**Background**
A regional water and district-heating utility sends people round unattended plant rooms to read gauges. It wants a compact mobile inspection robot: a small wheeled machine that follows a stored map, raises a camera to each gauge and photographs it. It buys by tender, 100 a year, and must keep the robots running with its own fitters for ten years.

**Goals**
- Lens height adjustable from 0.65 m to 1.55 m; view from 20° above to 70° below level.
- 4 km/h between rooms, and 4 hours on a charge. It recharges at a dock without help.
- Cross door sills of 12.7 mm and climb 1:12 ramps, and stay parked on them without power.
- Carry a 0.3 kg instrument on the head, fed from a USB type A socket.
- Under 50 dB(A) at 1 m while driving, as some rooms adjoin offices.

**Constraints**
- Existing pipes cross the aisles at 700 mm clear height. The robot travels under them without the instrument.
- Turns on the spot in a 500 mm aisle.
- At most 18 kg: one person lifts it into a van, often by its lower edge.
- Withstands 200 N pressed down on the head and 50 N sideways on the camera.
- No moving part presses a finger with more than 140 N.
- A stop button that cuts driving and lifting even if one switching element fails.
- Indoors, 5 to 40 °C, dusty painted concrete, occasional drips from pipes.
- Wearing parts change with hand tools.
- Cost to build: €8,000 at most.
- The maker is a small precision machine shop with two fitters on this job. No single tool may cost more than €4,000.

## Design

**Low under the pipes, high at the gauge**

The lens has to reach 1.55 m, yet the robot must close under 700 mm. A scissor lift closes low, but it sways at every pin and is a finger trap all the way up, so I choose a telescopic mast. With about 85 mm of guided overlap, two moving stages need strokes of 463 mm and close at 726 mm, which is too tall. Three strokes of 393.5 mm close at 680 and carry the lens from 578 to 1,758 mm.

The tubes are 6063-T6, 90, 76, 62 and 48 mm across, with 1.5 mm walls. I have them extruded with four open screw ports inside. The ports hold the end pieces and also serve as rails that stop the next stage turning. Plain tube with keys fitted by hand would spend the fitters' hours on 400 tubes a year. Raw extrusions vary, so the feet and collars clear them by 0.45 mm a side. Shimmed acetal shoes in the feet, and acetal pads under nylon-tipped screws in the collars, take up that play and can be reset as they wear. The pads are hollowed to the tube and drop in from above, under the felt wipers, and the screws' tips hold them.

A winch could pull up all the stages, but it would need a brake. Instead a Tr12 x 3 screw lifts the first stage, and cords over sheaves lift the other two by the same amount. The screw's lead angle is atan(3 / (π · 10.5)) = 5.2°, against a friction angle of about 5.9° at a greased 0.10. It holds, though narrowly: below 0.088 it runs back. Holding while driving is to be tested, and needs a brake if the mast creeps.

With 200 N on the raised head, the upper lifting cord carries 200 + 17 = 217 N and the lower one 2 · 217 + 8 = 442 N. The nut carries 3 · 200 + 74 = 674 N. The cords are 1.2 mm braided HMPE, for which I estimate 1,600 N at the splices. Over the 398 mm from its bearings to the raised nut, the screw's 8.5 mm core buckles at about 3.3 kN.

The lift motor turns at 1,100 rpm through a 3:1 belt, so a stage moves at 18 mm/s and the full lift takes about 22 s. Within its current limit I count on about 240 N at the nut. The stages weigh 74 N there, but I estimate that friction near the top can bring the demand close to 240 N, so there is little reserve.

The head's cable is a coil standing in a fixed guard tube of 21 mm bore, so nothing hangs outside the mast.

**Grip for the sill, weight for the castors**

Four driven wheels would scrub when turning on the spot. Two driven wheels on the centre line with four castors turn cleanly, and the nose sweeps a circle of about 410 mm. For quietness I leave out gears: each 140 mm wheel has a frameless motor rated at 1.4 N m, 3 N m at peak. The outer 6805 bearing sits within 2 mm of the wheel's mid-plane, so the wheel hardly bends its shaft.

A 12.7 mm edge meets a 50 mm castor at 60.5°, so the push needed is 1.77 times the castors' load. More weight on the drive wheels helps twice, but it robs the castors that keep the raised mast upright. Each wheel hangs on a sprung arm. A spring of 1.8 mm wire gives 2.4 N/mm and is squeezed 11 mm, which makes 26.4 N; with the drive's own 16 N, the two wheels carry 85 of 157 N. With the centre of mass an estimated 6 mm behind the axle, the front castors keep about 36 N and need a 64 N push. Grip at a friction of 0.8 is 68 N, and the torque is 2.2 N m a wheel, above the motor's rating but within its peak. The arm pivots 86 mm ahead of the axle, so driving forward also presses the tyre down. Wire of 2 mm would put about 115 N on the drive wheels and leave the castors only 42 N.

A 1:12 ramp pulls with 13 N. Spring-applied brakes of 1.3 N m hold 2 · 1.3 / 0.07 = 37 N with the power off.

The swing arm is milled aluminium, doubles as the motor's end shield, and is symmetric so that one part serves both sides. The chassis plate is 5 mm steel: it takes threads directly and keeps weight low. A 3 mm aluminium deck stands 81 mm above it on four posts.

**Large covers without moulds**

An injection mould for a 350 mm skirt costs many times the €4,000 limit. The skirt, band and domes are therefore vacuum-formed ABS, 3 mm thick, with leaning walls so that they leave the tool. Formed sheet has no bosses, so I bond in brackets of sintered PA12, which need no tool at all. Strips under the dome's side seams lead drips down past the boards. The domes part round the mast and lift and slide off forwards and backwards once a small top cover and six screws are out.

**The head**

The camera hangs 88 mm ahead of the mast's axis, between a bus servo and a 685 bearing, and tilts 30° up and 80° down. The pod weighs under 0.1 kg and is nearly balanced: 15 mm off centre would ask 0.015 N m of the servo's rated 0.1. Lamps behind an opal ring light dark rooms. The lid rests on pillars that lead straight down to a flange on the top tube. Four M3 clinch nuts under it, on a 40 mm square, take the instrument, and countersunk screws plug them against drips while it is off.

**Putting it together, and getting back in**

Wheel drives and mast are built on the bench. The drives go on the chassis plate, then springs and deck. The mast drops through a 100 mm hole in the deck, which passes its 98 mm base, and comes out whole the same way. Boards, band, battery, skirt and domes follow, and the head goes on last. The cords are tightened from under the finished robot. The scanner, computers, battery, castors and bearings are bought.

**What holds and what doesn't**

- Lens height (578 to 1,758 mm by its strokes), tilt, closed height (680 mm), turning circle (about 410 mm) and mass (16 kg before outriggers) are met. In a 500 mm aisle the lens height is missed: with 250 mm of stance to each side, 50 N at the camera allows only 157 · 250 / 50 = 785 mm.
- Speed is met: 190 rpm gives 5 km/h. I allow that only with the mast home and over floor the scanner has seen; otherwise 0.4 m/s.
- Running time is met on paper: 4 h at 60 W takes 240 of the pack's 300 Wh. Aged to 80 %, the pack has no reserve and must be changed.
- Ramps and parking are met by the sums above. Sills are to be tested. They are crossed forward only, and rolling, because from a standstill the drive wheel itself needs a friction of 0.70 at the edge.
- Fixing and feeding the 0.3 kg instrument is met: the USB socket is fitted, and its 3 N puts under 1 N on each of the lid's four nuts, without which it would have no fixing points. The brief gives no hole pattern, so the instrument needs a foot drilled to the lid's square. Lifting it near the top isn't shown: the current limit must rise from 1.23 A towards the motor's 1.6 A, and the lift is to be tested, as is docking on the two rear contacts.
- 200 N on the head is to be tested; the cords and screw have reserve.
- 50 N sideways on the camera is missed: the free robot topples at 157 · 135 / 1,758 = 12 N with the mast up, and at 157 · 135 / 578 = 37 N with it home. With the base held and the mast up, a glide screw's bare 3 mm nylon tip would see about 870 N, as the lowest ones stand 30° off the push, over 100 MPa, and crush. The pads' 10 x 10 mm bring 870 N down to 8.7 MPa on the tube. On a pad's back the screw's end, 4.8 mm across, still presses 870 / 18 = 48 MPa if its nylon tip bears fully on the floor of its recess. If it doesn't, the steel ring round the 3.1 mm recess presses 870 / 10.5 = 83 MPa, beyond acetal's yield of about 70, so the pads need a steel plate behind them and are to be tested.
- A finger under a collar meets an estimated 50 N of drive plus the stages' 74 N, about 125 N in all. This is to be tested. The short stronger pulse that frees the screw after a stall misses the 140 N: 0.93 A instead of 0.29 could bring 50 · 0.93 / 0.29 + 74 = 234 N. It must be weakened, or the collars kept a finger's gap apart.
- The stop button's two contacts open a relay and a transistor in series. That meets the single-fault demand by layout, and a fault test is due.
- Noise, drips, dust through the rear vents, lifting by the skirt's edge, and cord tension and the fanless computers' heat at 40 °C are to be tested.
- Hand-tool service is met for tyred rims, shoes, pads, belt and battery, but the rims and the battery need the skirt off, and the shoes need the mast out and taken apart. Changing cords is to be tested, since their sheaves run on pressed-in pins. The wheel bearings and brake discs sit behind pressed and bonded seats, so hand tools can't change them singly. There I supply the whole drive as the spare, built for the left or the right side: four screws free it once the deck is off, and the need is met that way. Ten years' running isn't shown: wear has to be worked out from the buyer's rounds, and spares secured.
- Building cost and tool prices are not costed: before release I need quotes against the €8,000 and €4,000, first for the four extrusion dies and the tyre mould. Formed covers and printed brackets help to keep both limits.

The weakest point is stability. Raised on a level floor, about 3 N sideways at the head lifts a pair of castors (36 · 147 / 1,860), and about 8 N forwards topples the robot (157 · 100 / 1,860). On slopes I estimate that the castors lift at 5.5°, and sooner with them swung inward. The controller therefore raises the mast only within 5° of level, and beyond 3° it first drives straight ahead so that the castors trail. That is the price of a small footprint under a tall mast, and it is too high. Outriggers, within the 2 kg left, must lock out ahead, behind and to both sides before the mast rises, reaching more than 50 · 1,758 / 157 = 560 mm for 50 N at the camera, since a slope uses up part of it; where there is no room, the mast must stay lower. That miss stays open: I must ask the buyer whether the robot may brace itself on a wall. Folded, they must still catch a lean more than 50 · 578 / 157 = 184 mm to each side.

Not yet in the model that follows:

- Outriggers: no release without them.
- The dock, which must be drawn before docking can be tested.
- Steel plates behind the glide pads, the lift's higher current limit, and the weaker pulse or the gaps between the collars.

design.py (build123d, millimetres) builds the pieces and their assembly, and ends with product, the parts list, where each made piece names the folder of its shop programs. Its other words: bodies: what moves as one, the first standing still; joins: how the copies of a body hold; joints: a tree, each at 0 in the pose drawn; stops: copies that meet at the end of a range; couples: gears, screws, belts and cables; rolls: how it runs on the floor; springs: their two ends; cables: drawn only; order: each copy with the way it comes from, and how far; show: about six seconds of the product at work; along: threaded on before the wire is fixed; yearly: how many are made in a year; spec: the ratings, loads, sizes and flows of such a product; drives: what moves each axis; tools: tool points with their payload. Part 1 of 4:

FILE: design.py
"""Compact inspection robot: two-wheel base, three-stage telescopic mast, tilting camera. +x is forward."""
import functools
import math

from build123d import *


# Covers
WALL = 3
SEAM, PAINT = 0.3, 0.04  # each side of a seam; the coat under a fitting
SKIRT_R, SKIRT_Z = 175, 40
WAIST_R, WAIST_Z = 170.5, 141
SHOULDER_R, SHOULDER_Z, SHOULDER_ROUND = 166, 184, 4
NECK_ROOT, NECK_R = 162.5, 159.5
NOSE_X, NOSE_Y, NOSE_ROOT, NOSE_ROUND, NOSE_BLEND = 204, 31, (140, 75), 30, 45
BROW_X = 135  # the band's upper part ends here, so that the scanner sees past it
BROW_LEAN, NOSE_LEAN = 5, 3  # draft
DOME_R, DOME_H, DOME_Z, DOME_HOLE = 161, 88, 205, 93
COVER_R, COVER_CENTRE, COVER_FRONT = 54, -55, 5
SEAM_X, SEAM_KNEE, SEAM_ANGLE = -38, 74, 125
LAP, STRIP_T, LEDGE_X = 6, 2, -60  # ledge under each seam; the top cover's ends here, so that a push beside the mast tips it up
FACE_A, FACE_B, FACE_RISE, FACE_AT, WINDOW_T = 94, 52, 50, (101.5, 0, 241.5), 2
EYE_A, EYE_B, EYE_X, EYE_Y, MASK_Z = 15, 21, 34, 7, 12  # the eyes lie 13 under the visor
EYES = [(-EYE_X, EYE_Y), (EYE_X, EYE_Y)]
SCANNER_X, SCANNER_W, SCANNER_RING, SCANNER_DOME = 165, 65, 44, 38
DOME_SCREW_Z, DOME_PAD_R, TAB_TOP = 196, 155, DOME_Z + 22
FRONT_TABS, REAR_TABS = (47, 119, 241, 313), (152, 208)
MAGNETS, MAGNET_Z = [(-88, -24), (-88, 24)], 263
PANEL_Z, BARREL_HOLE = 163, 14.5
POWER_AZ, MARKER_AZ, CONTACT_AZ, MIC_AZ, VENT_AZ = 143, 162, (171, 189), 60, range(160, 189, 4)
STOP_AZ, STOP_R, STOP_HOLE = 90, 120, 16.5
TERMINAL_LEG = 7
CHIN_Z, SONAR_AZ = 122, (-8, 8)  # sensors under the nose

# Chassis
CASTOR_D, CASTOR_W, CASTOR_WHEEL_W, CASTOR_H, CASTOR_TRAIL, CASTOR_SEAT = 50, 34, 11, 55, 16, 3
CASTORS = [(x, side * y) for x, y in ((110, 71), (-107, 76)) for side in (1, -1)]  # as far out as they can swivel inside the skirt
PLATE_R, PLATE_T, CHIN_WAY_X, CHIN_WAY_W = 166, 5, 147, 74
PLATE_Z = CASTOR_H
PLATE_TOP = PLATE_Z + PLATE_T
DECK_Z, DECK_T = WAIST_Z, 3
DECK_TOP = DECK_Z + DECK_T
POST_D, POST_L, POST_THREAD = 12, DECK_Z - PLATE_TOP, 10
POSTS = [(84, 118), (84, -118), (-84, 118), (-84, -118)]
SKIRT_LUGS, SKIRT_LUG_R, SKIRT_LUG_T, SKIRT_SLOT = (17, 59, 121, 239, 301, 343), 158, 6, (5.5, 9)
BAND_LUGS, BAND_LUG_R, BAND_LUG_T = FRONT_TABS + REAR_TABS, 149, 4
SPEAKER_AT = (112, 62)
SHEET_T, SHEET_R, CLINCH_HOLE, DECK_CLINCH_HOLE = 1.5, 1.5, 4.2, 5.4
BATTERY_X, BATTERY_L, BATTERY_W, BATTERY_H, BATTERY_SOCKET = -105, 78, 130, 72, (24, 44)
STRAP_W, STRAP_FLANGE, TRAY_W, TRAY_LIP, PAD_T, PAD_GAP = 56, 14, 72, 10, 3, 2
STRAP_HOLES = [(x, y) for x in (-49.5, 49.5) for y in (-20, 20)]
GUARD_X, GUARD_L, GUARD_W, GUARD_H = 40, 128, 44, 33
GUARD_HOLES = [(x, y) for x in (-73, 73) for y in (-16, 16)]
DROP_NOSE, DROP_R, DROP_AZ, DROP_HOLES = [(136, 22), (136, -22)], 152, (50, 310, 130, 230), [(0, -11), (0, 11)]  # two ahead, and one outside each castor
DROP_AIM = (25, 335, 155, 205)  # those four look 25 degrees off the way of travel, so that their beams clear the skirt's edge
DECK_WAYS, WAY_D = [(-76, -86), (82, -48), (82, 48)], 22  # every bush passes the plugs of its leads
PLATE_WAY, PLATE_WAY_D, SENSOR_WAY_D = (-48, -40), 16, 12
DRIVE_WAY_X, DRIVE_WAY_Y, WHEEL_WAY_Y = 62, 55, 116  # the plate's cut-outs
WELL_L, WELL_W, WELL_H, WELL_WALL, WELL_HOLES = 66, 36, 5, 1.5, [(-40, 0), (40, 0)]
CONTROL_Y, CONTROL_L, CONTROL_W, BOARD_T, RISER = 102, 120, 80, 1.6, 12
CONTROL_HOLES = [(x, y) for x in (-54, 54) for y in (-34, 34)]
SCANNER_HOLES = [(x, y) for x in (-24, 24) for y in (-18, 18)]

# Wheel drives; z runs outward along the axle from the swing arm's outer face
WHEEL_D, WHEEL_W, CROWN, TRACK, DRIVE_Y = 140, 30, 1, 270, 87
AXLE_Z = WHEEL_D / 2
RIM_D, RIM_WALL, RIM_WEB = 130, 3, 5
RIM_Z = TRACK / 2 - DRIVE_Y
RIM_WINDOWS, RIM_WINDOW_D, RIM_WINDOW_R = 6, 28, 40
STATOR_D, STATOR_BORE, STACK, WINDING, ROTOR_BORE, STATOR_Z = 85, 63, 13, 5.5, 51, 21.5
CUP_D, CUP_L, CUP_FLOOR, CUP_NOSE_D, CUP_NOSE_L, CUP_SCREW_R = 98, 45.5, 4, 46, 55.5, 45.75
OUTER_BEARING_Z, INNER_BEARING_Z, ARM_BORE, CUP_THREAD, HUB_THREAD = 46.5, -5, 23, 10, 9
BRAKE_D, BRAKE_L, BRAKE_COIL, BRAKE_DISC, BRAKE_SCREW_R, SQUARE, SQUARE_D = 56, 14.5, 11, 2, 25, 19, 25
DISC_PILOT, SQUARE_LEAD_IN, ARM_JOURNAL = SQUARE - 0.1, 2, 14.97  # the pilot centres the brake's disc; the journal slides into its bearing by hand
ARM_T, ARM_PILOT, PIVOT_X, PIVOT_D = 8, 2, 86, 8
DROOP, BUMP = 5.8, 4  # 8.7 down and 6 up; the foot of a 1:12 ramp takes 4.5, a 12.7 threshold 7.2
PIVOT_Z, PIVOT_SEAT, PIVOT_BORE, BLOCK_HEADS = AXLE_Z, PIVOT_D - 0.02, PIVOT_D + 0.1, 7.5
NECK_H = round((PIVOT_Z - PLATE_TOP) * math.cos(math.radians(DROOP)) - (PIVOT_X - DRIVE_WAY_X) * math.sin(math.radians(DROOP)), 1)  # the neck meets the chassis plate at full droop
LEAD_SLOT_X, LEAD_SLOT_W = -40, 10
DRIVER_W, DRIVER_RISER = 64, 5
DRIVER_HOLES = [(x, y) for y in (27, -27) for x in (-27, 27)]
SHIELD_TOP, SHIELD_ROOM, SHIELD_WALL, SHIELD_FLOOR = -5, 12.5, 1.5, 2.8
BLOCK_L, BLOCK_W, BLOCK_H, BLOCK_SCREWS, BLOCK_SINK = 30, 15, PIVOT_Z - PLATE_TOP + 8, [(-10, 0), (10, 0)], 7
BLOCK_YS = (DRIVE_Y - ARM_T - BLOCK_W / 2 - 0.2, DRIVE_Y + BLOCK_W / 2 + 0.2)
SPRING_AT, SPRING_FLOOR, SPRING_D, SPRING_WIRE, SPRING_COILS, SPRING_FREE = 16, 45, 24, 1.8, 4, 35  # the drive wheels carry a little over half the weight, for grip at a sill; the rest keeps the castors down
SEAT_T, SEAT_TIP, SEAT_PLAY = 2, 2.5, 0.5
SEAT_R = SPRING_D / 2 - SPRING_WIRE - SEAT_PLAY  # the spigot inside the coil
SPRING_L = DECK_Z - SEAT_T - AXLE_Z - SPRING_FLOOR
SEAT_L = round(DECK_Z - PIVOT_Z - (SPRING_FLOOR + (PIVOT_X + SEAT_TIP) * math.sin(math.radians(BUMP))) / math.cos(math.radians(BUMP)), 1)  # its tip is the bump stop

# Mast
TUBE_R, TUBE_WALL = (45, 38, 31, 24), 1.5
PORT_IN, PORT_R, PORT_D, PORT_SLIT, PORT_CLEAR, PORT_HEAD = 3, 2.7, 2.3, 1.2, 3.1, 6
PORT_AZ = ((30, 150, 210, 330), (60, 120, 240, 300))  # even and odd stages
STROKE = 393.5  # a stage
PLAY, RUN_PLAY, KEY_PLAY = 0.3, 0.45, 0.6  # a side, for raw extrusions: in sockets, where they slide, and at the ports; the glides take it out
BASE_D, BASE_FLOOR, FOOT_FLOOR, SOCKET = 98, 16, 17, 3
FOOT_H = FOOT_FLOOR + SOCKET
TUBE_Z = [PLATE_TOP + BASE_FLOOR + k * FOOT_FLOOR for k in range(4)]
FOOT_Z = [PLATE_TOP] + TUBE_Z[:3]  # the mast's base, and the feet stacked on it
TUBE_TOP = (538, 573, 596, 646.5)
COLLAR_R, COLLAR_H, CAP_ROUND, COLLAR_CONE, SPIGOT, COLLAR_SEAT = (47, 41, 34), (34, 22, 22), 5, 5, 3, 7
GLIDE_AZ, GLIDE_Z, GLIDE_D, GLIDE_L, GLIDE_TIP = ((60, 180, 300), (20, 140, 260), (110, 230, 350)), (26, 14, 14), 6, 8, 1.6
GLIDE_PAD, GLIDE_PAD_T, GLIDE_PAD_ROUND, GLIDE_PAD_ROOM = 10, 2.5, 2, 0.6  # square pads under the glide screws, whose tops lie under the wipers; the room behind them is for tubes that come out large
SHOE_AZ = {1: (30, 150, 210), 2: (120, 240, 300), 3: (30, 150, 210, 330)}
SHOE_W, SHOE_T, SHOE_H, SHOE_ROUND, SHOE_ROOT, SHOE_BACK, SHIM_T = 8.9, 4.8, 14, 2, 1.5, 2, 0.5
WIPER_W, WIPER_T, WIPER_LIP, WIPER_SINK = 3.5, 2, 0.6, 3
STOP_PIN_AZ, STOP_PIN_L = {1: (45, 225), 2: (135, 315), 3: (0, 180)}, {1: 60, 2: 80, 3: 80}
SHEAVE_D, SHEAVE_W, CORD_R, CORD_D, SHEAVE_RISE, SHEAVE_SLOT, SHEAVE_OUT = 15, 3.4, 6.5, 1.2, 9, 4.2, 2.6
KEEPER_GAP = 0.5  # between a sheave's rim and the roof or floor of its pocket: a slack cord can't leave the groove
LIFT_AZ, RETURN_AZ = {2: 180, 3: 270}, {1: 0, 2: 90}  # the lifting cords stand clear of the lead screw's pulley
PEG_D, PEG_L, PEG_Z, PEG_END, NOTCH_IN = 5, 12, 7, 4.9, 1  # a lifting cord's eye hangs on a peg, whose end the tube outside closes
TOGGLE_D, TOGGLE_L, TOGGLE_SINK, TOGGLE_OUT, EYE_WAY, CORD_EYE = 3, 10, 6, 4.3, 6, 10  # a return cord's eyes hang on toggles
ADJUSTER_D, ADJUSTER_THREAD, ADJUSTER_HEAD, ADJUSTER_FLAT, ADJUSTER_EYE, ADJUSTER_SLOT, ADJUSTER_OUT = 5, 24, 6, 2, 2, (1, 1.5), 2
ADJUSTER_RISE, ADJUSTER_WAY, DRAW_THREAD = 16, 6.5, 5  # its eye above the floor that it is screwed into: from 22 to 3
PIN_SEAT, AXLE_D, AXLE_SEAT, AXLE_BORE, FOOT_PIN_L, STUD_D, STUD_SEAT = 2.98, 6, 5.98, 6.1, 14, 5, 4.98
MAGNET_BED, HOME_MAGNET_L, HOME_MAGNET_Z = 6.1, 15, 1.8  # the tube's end shuts the magnet in
SCREW_X, SCREW_D, SCREW_LEAD, SCREW_TOP, KEY_WAY = 13, 12, 3, 506, 8
NUT_D, NUT_L, NUT_FLANGE, NUT_SINK, NUT_EARS = 18, 24, 4, 7, 15
GUARD_TUBE_D, GUARD_TUBE_BORE, GUARD_TUBE_TOP, GUARD_SHANK, GUARD_SHOULDER, GUARD_SPIGOT = 24, 21, 580, 16, 2, 30
COIL_X, COIL_R, COIL_CABLE, PLUG_WAY = -9, 7.5, 4, 13  # the cable's plugs are 11.1 across corners
COIL_WINDOW, SCREW_WINDOW, WINDOW_LEAD_IN = 26, 19, 1.5
BASE_SCREW_R, BASE_SCREW_AZ, BASE_DOWELS, BASE_WAY, BASE_WAY_D = 38, (60, 120, 240, 300), [(8, -26), (8, 26)], (-13, 0), 16
DOWEL_SEAT, DOWEL_SLIP, DOWEL_DEEP, BASE_THREAD, SCREW_WAY = 3.98, 4.1, 8, 10, 18
HOME_SWITCH, SWITCH_D, SWITCH_L = (0, -38), 4, 14
BELT_PITCH, BELT_W, SCREW_TEETH, MOTOR_TEETH, BELT_CENTRES = 2, 6, 60, 20, 58.6
MOTOR_X = SCREW_X + BELT_CENTRES
PULLEY_Z = PLATE_Z - 4  # the hubs' upper ends
MOTOR_PLATE_L, MOTOR_PLATE_W, MOTOR_SLOTS = 42, 72, [(0, -27), (0, 27)]
CLAMP_R, CLAMP_H, CLAMP_GAP, CLAMP_EAR, CLAMP_EAR_T, CLAMP_SCREW_Y, CLAMP_TURN = 53, 14, 1, 66, 10, 60, 45
CLAMP_HOLES = [(60, -8), (60, 8)]

# Head
TOP_Z, LID_R, LID_T = 680, 105, 3
RING_R, RING_BORE, RING_Z, RING_H = 107, 102, 661, 17
BOWL_R, BOWL_LOW_R, BOWL_REAR_Z, BOWL_FRONT_Z, BOWL_RAMP, FLOOR_Z = 104, 102, 614, 625, (-10, 55), 627
LID_SCREW_X, LID_INNER, LID_OUTER = -6, 65, 106
LID_POSTS = [(LID_SCREW_X + i * LID_INNER / 2, j * LID_INNER / 2) for i in (-1, 1) for j in (-1, 1)]
LID_BOSSES = [(LID_SCREW_X + i * LID_OUTER / 2, j * LID_OUTER / 2) for i in (-1, 1) for j in (-1, 1)]
LID_NUTS = [(x, y) for x in (-20, 20) for y in (-20, 20)]  # for the instrument
NOTCH_AZ, NOTCH_W, NOTCH_TOP, USB_R, USB_Z, USB_EARS = 229, 42, 630, 96, 621.5, [(-14.5, 0), (14.5, 0)]
FLANGE_D, FLANGE_T, FLANGE_RECESS, FINGER_GAP = 112, 6, 2.5, 25
FLANGE_Z, RECESS_R = TUBE_TOP[3] - FLANGE_RECESS, COLLAR_R[2] + FINGER_GAP  # the flange lies in a recess of the bowl, more than a finger's gap above the top collar
FLANGE_TOP = FLANGE_Z + FLANGE_T
HEAD_BOARD_R, HEAD_BOARD_T, HEAD_BOARD_HOLE, HEAD_RISER = 97, 2, 44, 12
HEAD_BOARD_Z = FLANGE_TOP + WALL + HEAD_RISER
LID_RISER = TOP_Z - LID_T - HEAD_BOARD_Z - HEAD_BOARD_T
HEAD_WAY, USB_WAY_R, USB_WAY_AZ, USB_WAY_D = (69, 0), 78, NOTCH_AZ + 4, 13
CODER_AT, CODER_L, CODER_W, CODER_RISER, CODER_HOLES = (0, 78), 65, 30, 4, [(x, y) for x in (-29, 29) for y in (-11.5, 11.5)]  # the head's computer
TILT_X, TILT_Z, TILT_UP, TILT_DOWN = 88, 578, 30, 80
POD_W, POD_H, POD_REAR, POD_FRONT, POD_WALL, BARREL_D, BARREL_X = 36, 34, -12, 9, 2, 30, 17
CAMERA_HOLES, CAMERA_X = [(y, z) for y in (-10.5, 10.5) for z in (-10.5, 10.5)], -6
HORN_HOLES, SERVO_HOLES = [(0, -6), (0, 6)], [(x, z) for x in (-8, 8) for z in (-7.5, 22.5)]
SERVO_Y, SERVO_BACK = 21.6, 44
TILT_ARM_Y, TILT_ARM_T, TILT_ARM_BORE, TILT_BOSS, PIVOT_CAP_D, PIVOT_CAP_BORE = -21, 6, 8.5, 8.5, 12, 3.2
HANGER_HOLES = [(-26, 43), (-14, 43)]  # from the tilt axis
FACE_BOARD_L, FACE_BOARD_W, FACE_BOARD_Z, MASK_T = 124, 50, 6, 1.5
FACE_BOARD_HOLES = [(-57, 0), (57, 0), (0, -19), (0, 19)]
DISPLAY_W, DISPLAY_H, DISPLAY_T = 36, 50, 4.3

# Sockets on the boards, from each board's origin
CONTROL_SOCKETS = {"battery": (-50, 16), "charge": (-50, -2), "stop": (-50, -18), "right drive": (50, 18), "left drive": (50, 0), "lift": (50, -19),
                   "mast": (-41.5, 33), "link": (-29.5, 33), "home": (-19, 33), "computer": (0, 33), "scanner": (17, 33), "face": (34, 33), "power": (-36, -33)}
SENSOR_SOCKETS = ["marker", "sonar 1", "sonar 2", *[f"drop {n}" for n in range(1, 7)]]
CONTROL_SOCKETS |= {name: (7.5 * n - 21, -33) for n, name in enumerate(SENSOR_SOCKETS)}
DRIVER_SOCKETS = {"supply": (-26, 12.5), "motor": (20, 12), "hall": (20, -12), "brake": (-13, -1.5)}
HEAD_SOCKETS = {"mast": (-35, 0), "link": (-69, 20), "computer": (62, 38), "servo": (73, 17)}
FACE_SOCKET = (0, -8)

PITCH = {2: 0.4, 3: 0.5, 4: 0.7, 5: 0.8, 6: 1, 8: 1.25, 16: 1.5}
CLEAR = {2: 2.4, 3: 3.4, 4: 4.5, 5: 5.5}
BEARINGS = {"608": (8, 22, 7), "685": (5, 11, 5), "6805": (25, 37, 7), "6902": (15, 28, 7)}
SEATS = {name: outside - 0.01 for name, (_, outside, _) in BEARINGS.items()}  # light press
INSERT_D, INSERT_L, LEAD_IN, SUNK_HEAD, LOCK_NUT_H, GLAND_D, GLAND_HOLE = 4, 4, 0.4, 2.24, 9.2, 16, 16.5
ORIGIN = [(0, 0)]
FACE = Plane(origin=FACE_AT, x_dir=(0, 1, 0), z_dir=(math.cos(math.radians(FACE_RISE)), 0, math.sin(math.radians(FACE_RISE))))
SIDE = Plane.XZ  # sketch in x and z; its own z runs toward -y
AHEAD = Plane.YZ  # sketch in y and z; its own z runs toward +x


def polar(r, az):
    return r * math.cos(math.radians(az)), r * math.sin(math.radians(az))


def ring_of(r, angles):
    return [polar(r, az) for az in angles]


def shifted(points, x=0, y=0):
    return [(u + x, v + y) for u, v in points]


def radial(az, z=0):
    """A plane on the upright axis whose own z points outward at that azimuth, with its y up."""
    return Plane(origin=(0, 0, z), x_dir=(*polar(1, az + 90), 0), z_dir=(*polar(1, az), 0))


def rod(d, z0, z1, at=ORIGIN, plane=Plane.XY, mode=Mode.ADD):
    with Locations(*[plane.location * Location((x, y, min(z0, z1))) for x, y in at]):
        Cylinder(d / 2, abs(z1 - z0), align=(Align.CENTER, Align.CENTER, Align.MIN), mode=mode)


def hole(d, z0, z1, at=ORIGIN, plane=Plane.XY):
    rod(d, z0, z1, at, plane, Mode.SUBTRACT)


def tapped(d, mouth, end, at=ORIGIN, plane=Plane.XY):
    """A blind thread, drilled three pitches deeper."""
    hole(d, mouth, end, at, plane)
    hole(d - PITCH[d], mouth, end + math.copysign(3 * PITCH[d], end - mouth), at, plane)


def reamed(d, mouth, end, at=ORIGIN, plane=Plane.XY):
    """A blind seat, with the drilled pilot running on under the reamer."""
    hole(d, mouth, end, at, plane)
    hole(round(d - 0.2, 1), mouth, end + math.copysign(1, end - mouth), at, plane)


def countersink(d, face, way, at=ORIGIN, plane=Plane.XY, beyond=0):
    """90 degrees for an ISO 10642 head; way: +1 if the head looks along the plane's z."""
    r = SUNK_HEAD * d / 2 + beyond
    with Locations(*[plane.location * Location((x, y, face + way * beyond), (0 if way > 0 else 180, 0, 0)) for x, y in at]):
        Cone(d / 2, r, r - d / 2, align=(Align.CENTER, Align.CENTER, Align.MAX), mode=Mode.SUBTRACT)


def lead_in(d, face, way, at=ORIGIN, size=LEAD_IN):
    """The chamfer at a seat's mouth; way: +1 if the mouth looks up."""
    with Locations(*[Location((x, y, face), (0 if way > 0 else 180, 0, 0)) for x, y in at]):
        Cone(d / 2 - size, d / 2 + size, 2 * size, align=(Align.CENTER, Align.CENTER, Align.MAX), mode=Mode.SUBTRACT)


def block(x0, x1, y0, y1, z0, z1, plane=Plane.XY, mode=Mode.ADD):
    with Locations(plane.location * Location(((x0 + x1) / 2, (y0 + y1) / 2, (z0 + z1) / 2))):
        Box(abs(x1 - x0), abs(y1 - y0), abs(z1 - z0), mode=mode)


def turned(profile, mode=Mode.ADD):
    """Revolves the closed (r, z) profile about z."""
    with BuildSketch(Plane.XZ) as section:
        Polygon(*profile, align=None)
    revolve(section.sketch, Axis.Z, mode=mode)


def prism(sketch, z0, z1, plane=Plane.XY, mode=Mode.ADD):
    extrude(plane.offset(z0) * sketch, amount=z1 - z0, dir=plane.z_dir, mode=mode)


def rounded(w, h, r, x=0, y=0, turn=0):
    """A rectangle with round corners about (x, y), swung about the origin; a slot if r is half its lesser side."""
    with BuildSketch() as shape:
        with Locations(Rotation(0, 0, turn) * Location((x, y))):
            if r < min(w, h) / 2:
                RectangleRounded(w, h, r)
            else:
                SlotOverall(max(w, h), min(w, h), rotation=0 if w > h else 90)
    return shape.sketch


def oval(a, b, at=ORIGIN):
    with BuildSketch() as shape:
        with Locations(*at):
            Ellipse(a, b)
    return shape.sketch


def hexagon(across):
    with BuildSketch() as shape:
        RegularPolygon(across / 2, 6, major_radius=False)
    return shape.sketch


# ---------------------------------------------------------------- covers


def skirt_r(z):
    return SKIRT_R + (WAIST_R - SKIRT_R) * (z - SKIRT_Z) / (WAIST_Z - SKIRT_Z)


def band_r(z):
    return WAIST_R + (SHOULDER_R - WAIST_R) * (z - WAIST_Z) / (SHOULDER_Z - WAIST_Z)


def neck_r(z):
    return NECK_R + (NECK_R - NECK_ROOT) * (z - DOME_Z) / (DOME_Z - SHOULDER_Z)


def on_cone(radius, az, z, deep=0):
    """A place square to a leaning wall, so deep under its skin."""
    return radial(az, z).offset(radius(z)).location * Rotation(math.degrees(math.atan(radius(z + 1) - radius(z))), 0, 0) * Location((0, 0, -deep))


def in_band(az, deep=-PAINT):
    return on_cone(band_r, az, PANEL_Z, deep)


def in_chin(az):
    return on_cone(skirt_r, az, CHIN_Z, -PAINT)


def in_dome(az, r):
    """A place on the dome's paint, square to it."""
    z = DOME_H * math.sqrt(1 - (r / DOME_R) ** 2)
    return radial(az, DOME_Z + z).offset(r).location * Rotation(-math.degrees(math.atan2(z / DOME_H ** 2, r / DOME_R ** 2)), 0, 0) * Location((0, 0, PAINT))


def skirt_body(inset, low=SKIRT_Z, high=WAIST_Z - SEAM):
    with BuildPart() as body:
        turned([(0, low), (skirt_r(low) - inset, low), (skirt_r(high) - inset, high), (0, high)])
    return body.part


SKIRT_PORTS = [(in_chin(az), BARREL_HOLE) for az in (0, *SONAR_AZ)]  # front camera and ultrasonic sensors


def make_skirt():
    with BuildPart() as skirt:
        add(skirt_body(0))
        add(skirt_body(WALL), mode=Mode.SUBTRACT)
        for place, d in SKIRT_PORTS:
            hole(d, -WALL - 2, 1, plane=Plane(place))
    return skirt.part


def make_skirt_bracket():
    """Bonded inside the skirt with its foot flush with the skirt's edge, both standing on the bench; its slot lets it find the chassis plate's thread. Drawn at the front."""
    low = PLATE_Z - SKIRT_LUG_T
    with BuildPart() as bracket:
        block(SKIRT_LUG_R - 7, SKIRT_R, -8, 8, low, PLATE_Z)
        block(PLATE_R + 1.5, SKIRT_R, -14, 14, SKIRT_Z, PLATE_Z + 25)
        add(skirt_body(WALL), mode=Mode.INTERSECT)
        prism(rounded(*SKIRT_SLOT, SKIRT_SLOT[0] / 2, SKIRT_LUG_R), low, PLATE_Z, mode=Mode.SUBTRACT)
    return bracket.part


def waist_plan(r, inset=0):
    """A circle with the sensor nose blended into its front."""
    slope = math.atan2(NOSE_ROOT[1] - NOSE_Y, NOSE_X - NOSE_ROOT[0])
    tip = (NOSE_X - inset, NOSE_Y - inset * (1 - math.sin(slope)) / math.cos(slope))
    root = (NOSE_ROOT[0], NOSE_ROOT[1] - inset / math.cos(slope))
    with BuildSketch() as plan:
        Polygon((root[0], -root[1]), (tip[0], -tip[1]), tip, root, align=None)
        fillet(plan.vertices().group_by(Axis.X)[-1], NOSE_ROUND - inset)
        Circle(r)
        fillet([v for v in plan.vertices() if abs(math.hypot(v.X, v.Y) - r) < 0.01 and abs(v.Y) > 1], NOSE_BLEND + inset)
    return plan.sketch


BROW = Plane(origin=(BROW_X, 0, SHOULDER_Z), x_dir=(0, 1, 0), z_dir=(math.cos(math.radians(BROW_LEAN)), 0, math.sin(math.radians(BROW_LEAN))))


def band_body(inset, low=WAIST_Z, high=DOME_Z - SEAM):
    """The band with its nose; with an inset, the room inside it."""
    top = SHOULDER_Z - inset
    with BuildPart() as body:
        loft([Plane.XY.offset(z) * waist_plan(band_r(z) - inset, inset + (z - WAIST_Z) * math.tan(math.radians(NOSE_LEAN))) for z in (low, top)], ruled=True)
        fillet(body.edges().group_by(Axis.Z)[-1], SHOULDER_ROUND - inset)
        with BuildPart():
            turned([(0, top - 1), (neck_r(top - 1) - inset, top - 1), (neck_r(high) - inset, high), (0, high)])
            block(-SKIRT_R, SKIRT_R, -SKIRT_R, SKIRT_R, -inset, SKIRT_R, BROW, Mode.SUBTRACT)
    return body.part


# Power button, rear camera, marker sensor, microphone, charge contacts and vents
BAND_PORTS = [*[(in_band(az), d) for az, d in ((POWER_AZ, 12.2), (180, BARREL_HOLE), (MARKER_AZ, 8.1), (MIC_AZ, 2.5))], *[(in_band(az), 4.3) for az in CONTACT_AZ],
              *[(on_cone(neck_r, az, DOME_SCREW_Z - 1), 6) for az in VENT_AZ]]
DOME_SCREWS = [radial(az, DOME_SCREW_Z).offset(neck_r(DOME_SCREW_Z) - 0.2) for az in FRONT_TABS + REAR_TABS]


def make_band():
    with BuildPart() as band:
        add(band_body(0))
        add(band_body(WALL, WAIST_Z - 1, DOME_Z + 1), mode=Mode.SUBTRACT)
        hole(SCANNER_RING + 2, WAIST_Z, SHOULDER_Z + 1, [(SCANNER_X, 0)])
        for place, d in BAND_PORTS:
            hole(d, -WALL - 2, 1, plane=Plane(place))
        for plane in DOME_SCREWS:
            hole(CLEAR[3], -WALL - 1, 1, plane=plane)
            countersink(3, 0, 1, plane=plane, beyond=1)
    return band.part


def make_band_bracket():
    """Bonded inside the band: its foot is screwed to the deck, and its top backs a dome's tab; drawn at the front."""
    foot, top = DECK_TOP + BAND_LUG_T, DOME_Z - 1
    with BuildPart() as bracket:
        with BuildSketch(SIDE):
            Polygon((BAND_LUG_R - 7, DECK_TOP), (SKIRT_R, DECK_TOP), (SKIRT_R, top), (DOME_PAD_R, top), (DOME_PAD_R, SHOULDER_Z - 10), (DOME_PAD_R + 5, SHOULDER_Z - 16), (DOME_PAD_R + 5, foot + 3),
                    (DOME_PAD_R + 2, foot), (BAND_LUG_R - 7, foot), align=None)
        extrude(amount=7, both=True)
        shoulder = SHOULDER_Z - WALL
        turned([(0, DECK_TOP), *[(band_r(z) - WALL, z) for z in (DECK_TOP, shoulder - 1)], (band_r(shoulder) - WALL - 1, shoulder), *[(neck_r(z) - WALL, z) for z in (shoulder, top)], (0, top)], Mode.INTERSECT)
        hole(CLEAR[4], DECK_TOP, foot, [(BAND_LUG_R, 0)])
        hole(CLEAR[3], DOME_PAD_R - 1, SKIRT_R, [(0, DOME_SCREW_Z)], AHEAD)
    return bracket.part


@functools.cache
def dome_body(depth):
    """Half an ellipsoid that lies so deep under the dome's skin."""
    with BuildPart() as body:
        with BuildSketch(radial(270, DOME_Z)):
            Ellipse(DOME_R - depth, DOME_H - depth)
            Rectangle(SKIRT_R, SKIRT_R, align=(Align.MAX, Align.MIN), mode=Mode.INTERSECT)
        revolve(axis=Axis.Z)
    return body.part


def dome_layer(outer, inner, plan=None, plane=Plane.XY, low=0):
    """The dome between two depths, within an outline."""
    with BuildPart() as layer:
        add(dome_body(outer))
        if plan:
            prism(plan, low, TUBE_TOP[0], plane, Mode.INTERSECT)
        add(dome_body(inner), mode=Mode.SUBTRACT)
    return layer.part


def cover_plan(grow):
    with BuildSketch() as plan:
        with Locations((COVER_CENTRE, 0)):
            Circle(COVER_R + grow)
            Rectangle(COVER_FRONT - COVER_CENTRE + grow, 2 * (COVER_R + grow), align=(Align.MIN, Align.CENTER))
        if abs(grow) < 1:
            fillet(plan.vertices().group_by(Axis.X)[-1], 5 + grow)  # the router's radius
    return plan.sketch


def rear_plan(grow):
    """All that lies behind the seam down each side."""
    x, y = SEAM_X + grow, SEAM_KNEE + grow * math.tan(math.radians(SEAM_ANGLE - 90) / 2)
    u, v = polar(130, SEAM_ANGLE)
    with BuildSketch() as plan:
        Polygon((x, -y), (x, y), (x + u, y + v), (-NOSE_X, y + v), (-NOSE_X, -y - v), (x + u, -y - v), align=None)
        fillet(plan.vertices().group_by(Axis.X)[-1], 25 + grow)
    return plan.sketch


def between(outer, inner):
    with BuildSketch() as strip:
        add(outer)
        add(inner, mode=Mode.SUBTRACT)
    return strip.sketch


def front_plan():
    with BuildSketch() as plan:
        Circle(SKIRT_R)
        add(rear_plan(SEAM), mode=Mode.SUBTRACT)
        add(cover_plan(SEAM), mode=Mode.SUBTRACT)
        Circle(DOME_HOLE / 2, mode=Mode.SUBTRACT)
    return plan.sketch


def back_plan():
    return between(rear_plan(-SEAM), cover_plan(SEAM))


STOP_PLACE = in_dome(STOP_AZ, STOP_R)


def make_front_dome():
    with BuildPart() as dome:
        add(dome_layer(0, WALL, front_plan()))
        prism(oval(FACE_A + SEAM, FACE_B + SEAM), -15, 40, FACE, Mode.SUBTRACT)
        hole(STOP_HOLE, -WALL - 2, 1, plane=Plane(STOP_PLACE))
    return dome.part


def make_rear_dome():
    with BuildPart() as dome:
        add(dome_layer(0, WALL, back_plan()))
    return dome.part


def make_dome_tab():
    """Bonded inside a dome while it is screwed to the band, so that the holes agree; drawn at the rear."""
    foot, top = DOME_SCREW_Z - 7, TAB_TOP
    with BuildPart() as tab:
        block(-SKIRT_R, 0, -11, 11, DOME_Z + 2, top)
        add(dome_body(2 * WALL), mode=Mode.SUBTRACT)
        block(-DOME_PAD_R, 7 - DOME_PAD_R, -6, 6, DOME_Z, top)
        add(dome_body(WALL), mode=Mode.INTERSECT)
        with BuildSketch(SIDE):  # with a lead-in at its foot
            Polygon((7 - DOME_PAD_R, DOME_Z + 1), (-DOME_PAD_R, DOME_Z + 1), (-DOME_PAD_R, foot + 2), (1 - DOME_PAD_R, foot), (7 - DOME_PAD_R, foot), align=None)
        extrude(amount=6, both=True)
        hole(INSERT_D, -DOME_PAD_R, 7 - DOME_PAD_R, [(0, DOME_SCREW_Z)], AHEAD)
    return tab.part


def make_seam_strip(side=1):
    """Bonded under the front dome's left (1) or right (-1) edge, and laps under the rear dome: it leads drips down the seam, past the boards."""
    with BuildSketch() as plan:
        add(between(rear_plan(LAP), rear_plan(-LAP)))
        with Locations((0, side * (COVER_R + 1 + SKIRT_R / 2))):
            Rectangle(2 * SKIRT_R, SKIRT_R, mode=Mode.INTERSECT)
    return dome_layer(WALL, WALL + STRIP_T, plan.sketch, low=TAB_TOP + SEAM)


def make_cover_seat():
    """Bonded under the rear dome: the ledge for the top cover, with the shelf for two magnets."""
    with BuildPart() as seat:
        prism(rounded(40, 62, 6, MAGNETS[0][0] - 13), MAGNET_Z - 4.5, MAGNET_Z)
        add(dome_body(WALL + 1), mode=Mode.INTERSECT)
        add(dome_layer(WALL, WALL + 2.5, between(cover_plan(2 * LAP), cover_plan(-LAP))))
        block(LEDGE_X, SKIRT_R, -SKIRT_R, SKIRT_R, DOME_Z, TUBE_TOP[0], mode=Mode.SUBTRACT)
        hole(MAGNET_BED, MAGNET_Z - 3, MAGNET_Z, MAGNETS)
    return seat.part


def make_top_cover():
    with BuildPart() as cover:
        rod(10, MAGNET_Z, DOME_Z + DOME_H, MAGNETS)  # magnet bosses
        add(dome_body(WALL / 2), mode=Mode.INTERSECT)
        add(dome_layer(0, WALL, cover_plan(-SEAM)))
        hole(DOME_HOLE, DOME_Z, TUBE_TOP[0])
        hole(MAGNET_BED, MAGNET_Z, MAGNET_Z + 3, MAGNETS)
    return cover.part


def face_body(depth):
    """dome_body as it lies in the face's own frame."""
    return dome_body(depth).moved(FACE.location.inverse())


def face_layer(plan, outer=0, inner=WINDOW_T):
    with BuildPart() as layer:
        prism(plan, -15, 40)
        add(face_body(outer), mode=Mode.INTERSECT)
        add(face_body(inner), mode=Mode.SUBTRACT)
    return layer.part


def make_face_window():
    """One unbroken smoked visor."""
    with BuildPart() as window:
        add(face_layer(oval(FACE_A, FACE_B)))
    return window.part


def make_face_bracket():
    """Bonded behind the dome's opening: the window's bed, and a black dish whose floor masks the two displays."""
    bosses, dish = shifted(FACE_BOARD_HOLES, 0, EYE_Y), (FACE_A - LAP, FACE_B - LAP)
    with BuildPart() as room:
        add(face_body(WALL + 2))
        prism(oval(dish[0] + MASK_T, dish[1] + MASK_T), MASK_Z - MASK_T, 40, mode=Mode.SUBTRACT)
        hole(7, FACE_BOARD_Z, 40, bosses)
    with BuildPart() as bracket:
        prism(oval(FACE_A + LAP, FACE_B + LAP), -15, 40)
        add(face_body(WALL), mode=Mode.INTERSECT)
        add(face_layer(oval(FACE_A - 0.5, FACE_B - 0.5), WINDOW_T, WALL + 1))
        add(room.part, mode=Mode.SUBTRACT)
        prism(oval(*dish), MASK_Z, 40, mode=Mode.SUBTRACT)
        prism(oval(EYE_A, EYE_B, EYES), 0, 40, mode=Mode.SUBTRACT)
        for eye in EYES:
            prism(rounded(DISPLAY_W + 0.6, DISPLAY_H + 0.6, 1, *eye), 0, MASK_Z - MASK_T, mode=Mode.SUBTRACT)
        hole(1.7, FACE_BOARD_Z, MASK_Z - 0.8, bosses)
    return bracket.part


# ---------------------------------------------------------------- head


def make_head_bowl():
    """Its origin is on the mast's axis, under the floor."""
    rear, front, rim, lid = BOWL_REAR_Z - FLOOR_Z, BOWL_FRONT_Z - FLOOR_Z, RING_Z - FLOOR_Z, TOP_Z - LID_T - FLOOR_Z
    notch, usb, lip, seat = radial(NOTCH_AZ), radial(NOTCH_AZ, USB_Z - FLOOR_Z), RING_BORE - 0.3, FLANGE_TOP - FLOOR_Z
    with BuildPart() as bowl:
        turned([(30, seat), (RECESS_R, seat), (RECESS_R, 0), (BOWL_LOW_R - WALL, 0), (BOWL_LOW_R - WALL, rear), (BOWL_LOW_R, rear), (BOWL_R, rim), (lip, rim), (lip, rim + 1.5), (lip - 0.5, rim + 2),
                (lip - 2, rim + 2), (lip - 2, WALL + 2), (lip - 4, WALL), (RECESS_R + WALL, WALL), (RECESS_R + WALL, seat + 1), (RECESS_R + 1, seat + WALL), (30, seat + WALL)])
        with BuildSketch(SIDE):  # the rim rises toward the camera
            Polygon((BOWL_RAMP[0], rear), (BOWL_RAMP[0], rear - 1), (RING_R, rear - 1), (RING_R, front), (BOWL_RAMP[1], front), align=None)
        extrude(amount=RING_R, both=True, mode=Mode.SUBTRACT)
        block(TILT_X, RING_R, -28, 28, rear, 0, mode=Mode.SUBTRACT)
        with BuildPart():  # the socket's recess at the rear right
            block(-NOTCH_W / 2 - 3, NOTCH_W / 2 + 3, rear, NOTCH_TOP - FLOOR_Z + 2.5, USB_R, RING_R, notch)
            rod(2 * BOWL_LOW_R - 2, rear, rim, mode=Mode.INTERSECT)
        prism(rounded(NOTCH_W, 40, 3, 0, NOTCH_TOP - FLOOR_Z - 20), USB_R + 2.5, RING_R, notch, Mode.SUBTRACT)
        block(-6.6, 6.6, -2.9, 2.9, USB_R - 1, RING_R, usb, Mode.SUBTRACT)  # USB type A
        hole(CLEAR[3], USB_R - 1, RING_R, USB_EARS, usb)
        hole(USB_WAY_D, 0, WALL, [polar(USB_WAY_R, USB_WAY_AZ)])
        rod(6, WALL, WALL + CODER_RISER, shifted(CODER_HOLES, *CODER_AT))  # bosses for the head's computer
        hole(1.7, 1.5, WALL + CODER_RISER, shifted(CODER_HOLES, *CODER_AT))
        rod(9, WALL, lid, LID_BOSSES)  # bosses under the lid
        hole(INSERT_D, lid - 7, lid, LID_BOSSES)
        hole(CLEAR[3], seat, seat + WALL, LID_POSTS)
        hangers = shifted(HANGER_HOLES, TILT_X, TILT_Z - FLOOR_Z)  # beam for the tilt arm and the servo plate
        block(hangers[0][0] - 5, hangers[1][0] + 5, TILT_ARM_Y, SERVO_BACK, 2 * hangers[0][1], 0)
        hole(2 * RECESS_R, rear, 0)
        hole(INSERT_D, -TILT_ARM_Y - 8, -TILT_ARM_Y, hangers, SIDE)
        hole(INSERT_D, -SERVO_BACK, 8 - SERVO_BACK, hangers, SIDE)
        prism(rounded(12, 22, 6, *HEAD_WAY), rear, WALL, mode=Mode.SUBTRACT)
    return bowl.part


RING_OUTSIDE = [(RING_R - 1, 0), (RING_R, 1), (RING_R, RING_H - 0.5), (RING_R - 0.5, RING_H)]
RING_INSIDE = [(RING_BORE + 0.5, 0), (RING_BORE, 0.5), (RING_BORE, RING_H - 1), (LID_R + 0.2, RING_H - 1), (LID_R + 0.2, RING_H)]


def make_light_ring():
    with BuildPart() as ring:
        turned(RING_OUTSIDE + RING_INSIDE[::-1])
    return ring.part


def make_head_lid():
    with BuildPart() as lid:
        rod(2 * LID_R, 0, LID_T)
        hole(CLEAR[3], 0, LID_T, LID_POSTS + LID_BOSSES)
        hole(CLINCH_HOLE, 0, LID_T, LID_NUTS)
        countersink(3, LID_T, 1, LID_POSTS + LID_BOSSES + LID_NUTS)
    return lid.part


def make_camera_pod():
    """Its origin is on the tilt axis."""
    with BuildPart() as pod:
        prism(rounded(POD_W, POD_H, 5), POD_REAR, POD_FRONT, AHEAD)
        chamfer(pod.edges().group_by(Axis.X)[-1], 1.5)
        rod(BARREL_D, POD_FRONT, BARREL_X, plane=AHEAD)
        fillet(pod.edges().sort_by(Axis.X)[-1], 2)
        prism(rounded(POD_W - 2 * POD_WALL, POD_H - 2 * POD_WALL, 3), POD_REAR, POD_FRONT - POD_WALL, AHEAD, Mode.SUBTRACT)
        rod(5, CAMERA_X + BOARD_T, POD_FRONT - POD_WALL, CAMERA_HOLES, AHEAD)  # camera bosses
        hole(1.7, CAMERA_X, POD_FRONT - 4, CAMERA_HOLES, AHEAD)
        hole(14.6, 0, BARREL_X, plane=AHEAD)
        hole(21, BARREL_X - 2, BARREL_X, plane=AHEAD)
        rod(6.9, POD_W / 2, 1 - TILT_ARM_Y, plane=SIDE)  # trunnion
        hole(INSERT_D, POD_W / 2 - POD_WALL, 1 - TILT_ARM_Y, plane=SIDE)
        hole(CLEAR[2], -POD_W / 2, 0, HORN_HOLES, SIDE)  # horn screws, and the driver's way to them
        hole(4.2, 0, POD_W / 2, HORN_HOLES, SIDE)
    return pod.part


def make_pod_back():
    with BuildPart() as back:
        prism(rounded(POD_W, POD_H, 5), POD_REAR - POD_WALL, POD_REAR, AHEAD)
        chamfer(back.edges().group_by(Axis.X)[0], 1)
        prism(between(rounded(POD_W - 2 * POD_WALL - 0.5, POD_H - 2 * POD_WALL - 0.5, 2.8), rounded(POD_W - 7, POD_H - 7, 1.5)), POD_REAR, POD_REAR + 1.5, AHEAD)  # pilot
        rod(5, POD_REAR, CAMERA_X, CAMERA_HOLES, AHEAD)
        hole(2.5, POD_REAR - POD_WALL, CAMERA_X, CAMERA_HOLES, AHEAD)
        prism(rounded(9, 5, 2.5), POD_REAR - POD_WALL, POD_REAR, AHEAD, Mode.SUBTRACT)  # cable way
    return back.part


def tilt_arm_plan():
    (x0, top), (x1, _) = HANGER_HOLES
    with BuildSketch() as plan:
        Polygon((0, -7), (0, 7), (x0 + 9, 7), (x0 + 9, top - 13), (x1 + 5, top - 6), (x1 + 5, top + 6), (x0 - 5, top + 6), (x0 - 5, top - 6), (x0 - 1, top - 13), (x0 - 1, -3), (x0 + 8, -7), align=None)
        Circle(TILT_BOSS)
        fillet([v for v in plan.vertices() if v.X < -1], 3.5)
    return plan.sketch


def make_tilt_arm():
    """Lies on its inner face; its origin is on the tilt axis."""
    with BuildPart() as arm:
        prism(tilt_arm_plan(), 0, TILT_ARM_T)
        hole(TILT_ARM_BORE, 0, TILT_ARM_T)
        hole(SEATS["685"], TILT_ARM_T - BEARINGS["685"][2], TILT_ARM_T)
        lead_in(SEATS["685"], TILT_ARM_T, 1)
        hole(CLEAR[3], 0, TILT_ARM_T, HANGER_HOLES)
    return arm.part


def make_servo_plate():
    (x0, top), (x1, _) = HANGER_HOLES
    with BuildPart() as plate:
        with BuildSketch() as plan:
            Polygon((-12, -11.5), (12, -11.5), (12, 27), (x1 + 6, top + 6), (x0 - 5, top + 6), (x0 - 5, top - 8), (-12, 16), align=None)
            fillet(plan.vertices(), 3)
        extrude(amount=DECK_T)
        hole(CLEAR[3], 0, DECK_T, HANGER_HOLES)
        hole(CLEAR[2], 0, DECK_T, SERVO_HOLES)
    return plate.part


PIVOT_CAP_OUTSIDE = [(2.2, -4.9), (2.495, -4.6), (2.495, 0), (3.25, 0), (3.25, 0.5), (PIVOT_CAP_D / 2, 0.5), (PIVOT_CAP_D / 2, 2), (PIVOT_CAP_D / 2 - 0.5, 2.5)]

def make_pivot_cap():
    with BuildPart() as cap:
        turned(PIVOT_CAP_OUTSIDE + [(PIVOT_CAP_BORE / 2, 2.5), (PIVOT_CAP_BORE / 2, -4.9)])
        countersink(3, 2.5, 1)
    return cap.part


FLANGE_OUTSIDE = [(FLANGE_D / 2 - 1, 0), (FLANGE_D / 2, 1), (FLANGE_D / 2, FLANGE_T - 0.5), (FLANGE_D / 2 - 0.5, FLANGE_T)]
FLANGE_INSIDE = [(TUBE_R[3] + PLAY + 0.5, 0), (TUBE_R[3] + PLAY, 0.5), (TUBE_R[3] + PLAY, FLANGE_RECESS)]


def make_head_flange():
    with BuildPart() as flange:
        turned([*FLANGE_OUTSIDE, (0, FLANGE_T), (0, FLANGE_RECESS), *FLANGE_INSIDE[::-1]])
        hole(GLAND_HOLE, 0, FLANGE_T, [(COIL_X, 0)])
        hole(PORT_CLEAR, 0, FLANGE_T, ports(3))
        hole(3, 0, FLANGE_T, LID_POSTS)
    return flange.part


# ---------------------------------------------------------------- chassis

BASE_SCREWS = ring_of(BASE_SCREW_R, BASE_SCREW_AZ)
BLOCK_PLACES = [(PIVOT_X, side * y) for side in (1, -1) for y in BLOCK_YS]
BLOCK_HOLES = [p for x, y in BLOCK_PLACES for p in shifted(BLOCK_SCREWS, x, y)]
DROP_PLACES = [Location((x, y, PLATE_Z)) for x, y in DROP_NOSE] + [Location((*polar(DROP_R, az), PLATE_Z), (0, 0, aim)) for az, aim in zip(DROP_AZ, DROP_AIM)]
DROP_SENSORS = [tuple(place.position)[:2] for place in DROP_PLACES]
DROP_SCREWS = [tuple((place * Location(p)).position)[:2] for place in DROP_PLACES for p in DROP_HOLES]
WELLS = [(0, side * TRACK / 2) for side in (1, -1)]
WELL_SCREWS = [p for x, y in WELLS for p in shifted(WELL_HOLES, x, y)]
PLATE_M4 = BLOCK_HOLES + ring_of(SKIRT_LUG_R, SKIRT_LUGS) + shifted(MOTOR_SLOTS, MOTOR_X)
PLATE_M3 = shifted(GUARD_HOLES, GUARD_X) + DROP_SCREWS
RISERS = shifted(CONTROL_HOLES, 0, -CONTROL_Y) + shifted(CONTROL_HOLES, 0, CONTROL_Y)
SPRING_PLACES = [(0, side * (DRIVE_Y + SPRING_AT)) for side in (1, -1)]
CLAMP_PLACES = [Location((0, 0, DECK_TOP), (0, 0, CLAMP_TURN + half)) for half in (0, 180)]
DECK_M4 = ring_of(BAND_LUG_R, BAND_LUGS) + [tuple((place * Location(p)).position)[:2] for place in CLAMP_PLACES for p in CLAMP_HOLES]


def make_chassis_plate():
    with BuildPart() as plate:
        with BuildSketch() as plan:
            Circle(PLATE_R)
            for side in (1, -1):  # room for the wheel and its drive
                for length, y in ((2 * DRIVE_WAY_X, DRIVE_WAY_Y), (WHEEL_D + 8, WHEEL_WAY_Y)):
                    with Locations((0, side * (y + PLATE_R / 2))):
                        Rectangle(length, PLATE_R, mode=Mode.SUBTRACT)
            with Locations((CHIN_WAY_X, 0)):  # the skirt's sensors pass here
                Rectangle(PLATE_R, CHIN_WAY_W, align=(Align.MIN, Align.CENTER), mode=Mode.SUBTRACT)
            fillet([v for v in plan.vertices() if abs(v.Y) > 1], 4)
        extrude(amount=PLATE_T)
        for d, at in ((8.4, CASTORS), (CLEAR[4], POSTS), (CLEAR[5], BASE_SCREWS), (DOWEL_SLIP, BASE_DOWELS), (SCREW_WAY, [(SCREW_X, 0)]), (40, [(MOTOR_X, 0)]), (BASE_WAY_D, [BASE_WAY]),
                      (CLEAR[3], shifted(STRAP_HOLES, BATTERY_X)), (PLATE_WAY_D, [PLATE_WAY]), (SENSOR_WAY_D, [HOME_SWITCH, *DROP_SENSORS]), (4, PLATE_M4), (3, PLATE_M3)):
            hole(d, 0, PLATE_T, at)
        hole(ADJUSTER_WAY, 0, PLATE_T, [adjuster_place(k) for k in LIFT_AZ])  # a driver's way to the cords' adjusters
    return plate.part


def make_deck():
    """The whole mast lifts out through its middle."""
    with BuildPart() as deck:
        prism(waist_plan(WAIST_R - WALL - 1, WALL + 0.6), 0, DECK_T)
        for well in WELLS:  # the tyres rise into these
            prism(rounded(WELL_L, WELL_W, 4, *well), 0, DECK_T, mode=Mode.SUBTRACT)
        prism(rounded(46, 90, 10, BATTERY_X - 8), 0, DECK_T, mode=Mode.SUBTRACT)  # air way
        for d, at in ((BASE_D + 2, ORIGIN), (34, [(MOTOR_X, 0)]), (WAY_D, DECK_WAYS), (24, [SPEAKER_AT]), (CLEAR[4], POSTS + SPRING_PLACES), (CLEAR[3], shifted(SCANNER_HOLES, SCANNER_X)), (DECK_CLINCH_HOLE, DECK_M4), (3, RISERS + WELL_SCREWS)):
            hole(d, 0, DECK_T, at)
    return deck.part


def make_wheel_well():
    """Caps the deck's slot, and keeps what the tyre throws up off the boards."""
    with BuildPart() as well:
        prism(rounded(WELL_L + 24, WELL_W + 8, 6), 0, 2)
        prism(rounded(WELL_L + 2 * WELL_WALL, WELL_W + 2 * WELL_WALL, 4 + WELL_WALL), 0, WELL_H + WELL_WALL)
        prism(rounded(WELL_L, WELL_W, 4), 0, WELL_H, mode=Mode.SUBTRACT)
        hole(CLEAR[3], 0, 2, WELL_HOLES)
    return well.part


POST_OUTSIDE = [(POST_D / 2 - 0.5, 0), (POST_D / 2, 0.5), (POST_D / 2, POST_L - 0.5), (POST_D / 2 - 0.5, POST_L)]


def make_deck_post():
    with BuildPart() as post:
        turned([(0, 0), *POST_OUTSIDE, (0, POST_L)])
        tapped(4, 0, POST_THREAD)
        tapped(4, POST_L, POST_L - POST_THREAD)
    return post.part


def bent(path, width, plane):
    """Sheet bent at right angles along a path of its mid-line."""
    with BuildPart() as sheet:
        with BuildSketch(plane) as section:
            with BuildLine() as line:
                FilletPolyline(*path, radius=SHEET_R + SHEET_T / 2)
            trace(line.edges(), SHEET_T)
        extrude(amount=width / 2, both=True)
    return sheet.part


def hat(inside, high, flange):
    """Mid-line of a hat section that stands on z = 0, by its inner width and height."""
    x, t = inside / 2 + SHEET_T / 2, SHEET_T / 2
    return [(-x - t - flange, t), (-x, t), (-x, high + t), (x, high + t), (x, t), (x + t + flange, t)]


STRAP_PATH, GUARD_PATH = hat(BATTERY_L + 1, BATTERY_H + PAD_GAP, STRAP_FLANGE), hat(GUARD_L, GUARD_H - SHEET_T, STRAP_FLANGE)
TRAY_PATH = [(side * (BATTERY_W / 2 + SHEET_R + SHEET_T / 2), z) for side, z in ((-1, TRAY_LIP), (-1, SHEET_T / 2), (1, SHEET_T / 2), (1, TRAY_LIP))]


def make_battery_strap():
    with BuildPart() as strap:
        add(bent(STRAP_PATH, STRAP_W, SIDE))
        hole(CLINCH_HOLE, 0, SHEET_T, STRAP_HOLES)
    return strap.part


def tray_ears():
    return rounded(2 * STRAP_PATH[-1][0], STRAP_W, 3)


def make_battery_tray():
    with BuildPart() as tray:
        add(bent(TRAY_PATH, TRAY_W, AHEAD))
        prism(tray_ears(), 0, SHEET_T)
        hole(CLEAR[3], 0, SHEET_T, STRAP_HOLES)
    return tray.part


def make_battery_pad():
    with BuildPart() as pad:
        prism(rounded(BATTERY_L - 14, STRAP_W - 6, 4), 0, PAD_T)
    return pad.part


def belt_guard_holes():
    """Screws; a driver's way to the rear adjuster; a key's way to the lead screw. The guard hangs upside down."""
    x, y = adjuster_place(2)
    return [(CLEAR[3], GUARD_HOLES), (ADJUSTER_WAY, [(x - GUARD_X, -y)]), (KEY_WAY, [(SCREW_X - GUARD_X, 0)])]


def make_belt_guard():
    with BuildPart() as guard:
        add(bent(GUARD_PATH, GUARD_W, SIDE))
        for d, at in belt_guard_holes():
            hole(d, 0, GUARD_H, at)
    return guard.part


CONTACT_OUTSIDE = [(1.5, -12), (2, -11.5), (2, 0), (8, 0), (8, 1.2), (7.2, 2)]


def make_charge_contact():
    with BuildPart() as contact:
        turned([(0, -12), *CONTACT_OUTSIDE, (0, CONTACT_OUTSIDE[-1][1])])
    return contact.part


def board(plan, holes, thickness=BOARD_T):
    with BuildPart() as laminate:
        prism(plan, 0, thickness)
        for d, at in holes:
            hole(d, 0, thickness, at)
    return laminate.part


def make_control_board():
    return board(rounded(CONTROL_L, CONTROL_W, 3), [(3.2, CONTROL_HOLES)])


def make_wheel_driver():
    return board(rounded(DRIVER_W, DRIVER_W, 3), [(3.2, DRIVER_HOLES)])


def make_face_board():
    return board(rounded(FACE_BOARD_L, FACE_BOARD_W, 12), [(CLEAR[2], FACE_BOARD_HOLES)])


def make_head_board():
    with BuildSketch() as plan:
        Circle(HEAD_BOARD_R)
    return board(plan.sketch, [(3.2, LID_POSTS), (10, LID_BOSSES), (HEAD_BOARD_HOLE, ORIGIN)], HEAD_BOARD_T)


# ---------------------------------------------------------------- wheel drives

CUP_SCREWS, BRAKE_SCREWS = ring_of(CUP_SCREW_R, (30, 150, 210, 330)), ring_of(BRAKE_SCREW_R, (0, 120, 240))
PIVOT = (PIVOT_X, 0)
HUB_SCREWS = ring_of(8, range(45, 360, 90))
RIM_WINDOW_PLACES = ring_of(RIM_WINDOW_R, range(0, 360, 360 // RIM_WINDOWS))
WEB_Z = WHEEL_W / 2 - RIM_WEB
HUB_Z, SQUARE_Z = RIM_Z + WEB_Z, ARM_PILOT + BRAKE_COIL - SQUARE_LEAD_IN
CUP_OUTSIDE = [(CUP_D / 2 - 0.5, 0), (CUP_D / 2, 0.5), (CUP_D / 2, CUP_L - 2), (CUP_D / 2 - 2, CUP_L), (CUP_NOSE_D / 2 + 2, CUP_L), (CUP_NOSE_D / 2, CUP_L + 2), (CUP_NOSE_D / 2, CUP_NOSE_L - 1), (CUP_NOSE_D / 2 - 1, CUP_NOSE_L)]
CUP_INSIDE = [(43, 0), (42.525, 0.5), (42.525, STATOR_Z + STACK), (41.3, STATOR_Z + STACK), (41.3, CUP_L - CUP_FLOOR), (19, CUP_L - CUP_FLOOR), (18.495, CUP_L - CUP_FLOOR + 0.5),
              (18.495, OUTER_BEARING_Z + 7), (16.5, OUTER_BEARING_Z + 7), (16.5, CUP_NOSE_L)]
SHAFT_END, ROTOR_TOP, END_FLOAT, ENCODER_BED = -10.3, STATOR_Z + STACK + 2, 0.2, 6.1
SHAFT_SHOULDER = INNER_BEARING_Z + BEARINGS["6902"][2] + END_FLOAT
SHAFT_OUTSIDE = [(7, SHAFT_END), (ARM_JOURNAL / 2, SHAFT_END + 1), (ARM_JOURNAL / 2, SHAFT_SHOULDER), (8.5, SHAFT_SHOULDER), (DISC_PILOT / 2, SHAFT_SHOULDER + 3),
                 (DISC_PILOT / 2, SQUARE_Z), (SQUARE_D / 2, SQUARE_Z + SQUARE_LEAD_IN), (SQUARE_D / 2, STATOR_Z - 2), (25, STATOR_Z - 2), (25.485, STATOR_Z - 1.5), (25.485, ROTOR_TOP),
                 (27, ROTOR_TOP), (27, ROTOR_TOP + 2), (14.2, ROTOR_TOP + 2), (14.2, OUTER_BEARING_Z), (12.505, OUTER_BEARING_Z), (12.505, HUB_Z - 0.5), (12, HUB_Z), (3.98, HUB_Z), (3.98, HUB_Z + 4), (3.5, HUB_Z + 4.5)]
RIM_OUTSIDE = [(RIM_D / 2 - 0.8, -WHEEL_W / 2), (RIM_D / 2, 0.8 - WHEEL_W / 2), (RIM_D / 2, WHEEL_W / 2 - 0.8), (RIM_D / 2 - 0.8, WHEEL_W / 2)]
RIM_RECESS = [(RIM_D / 2 - RIM_WALL, -WHEEL_W / 2), (RIM_D / 2 - RIM_WALL, WEB_Z - 2), (RIM_D / 2 - RIM_WALL - 2, WEB_Z)]
RIM_PILOT = [(4.5, WEB_Z), (4, WEB_Z + 0.5), (4, WHEEL_W / 2)]
SEAT_OUTSIDE = [(SPRING_D / 2 + 0.5, 0), (SPRING_D / 2 + 0.5, SEAT_T), (SEAT_R, SEAT_T), (SEAT_R, SEAT_T + 5), (SEAT_TIP, SEAT_L)]
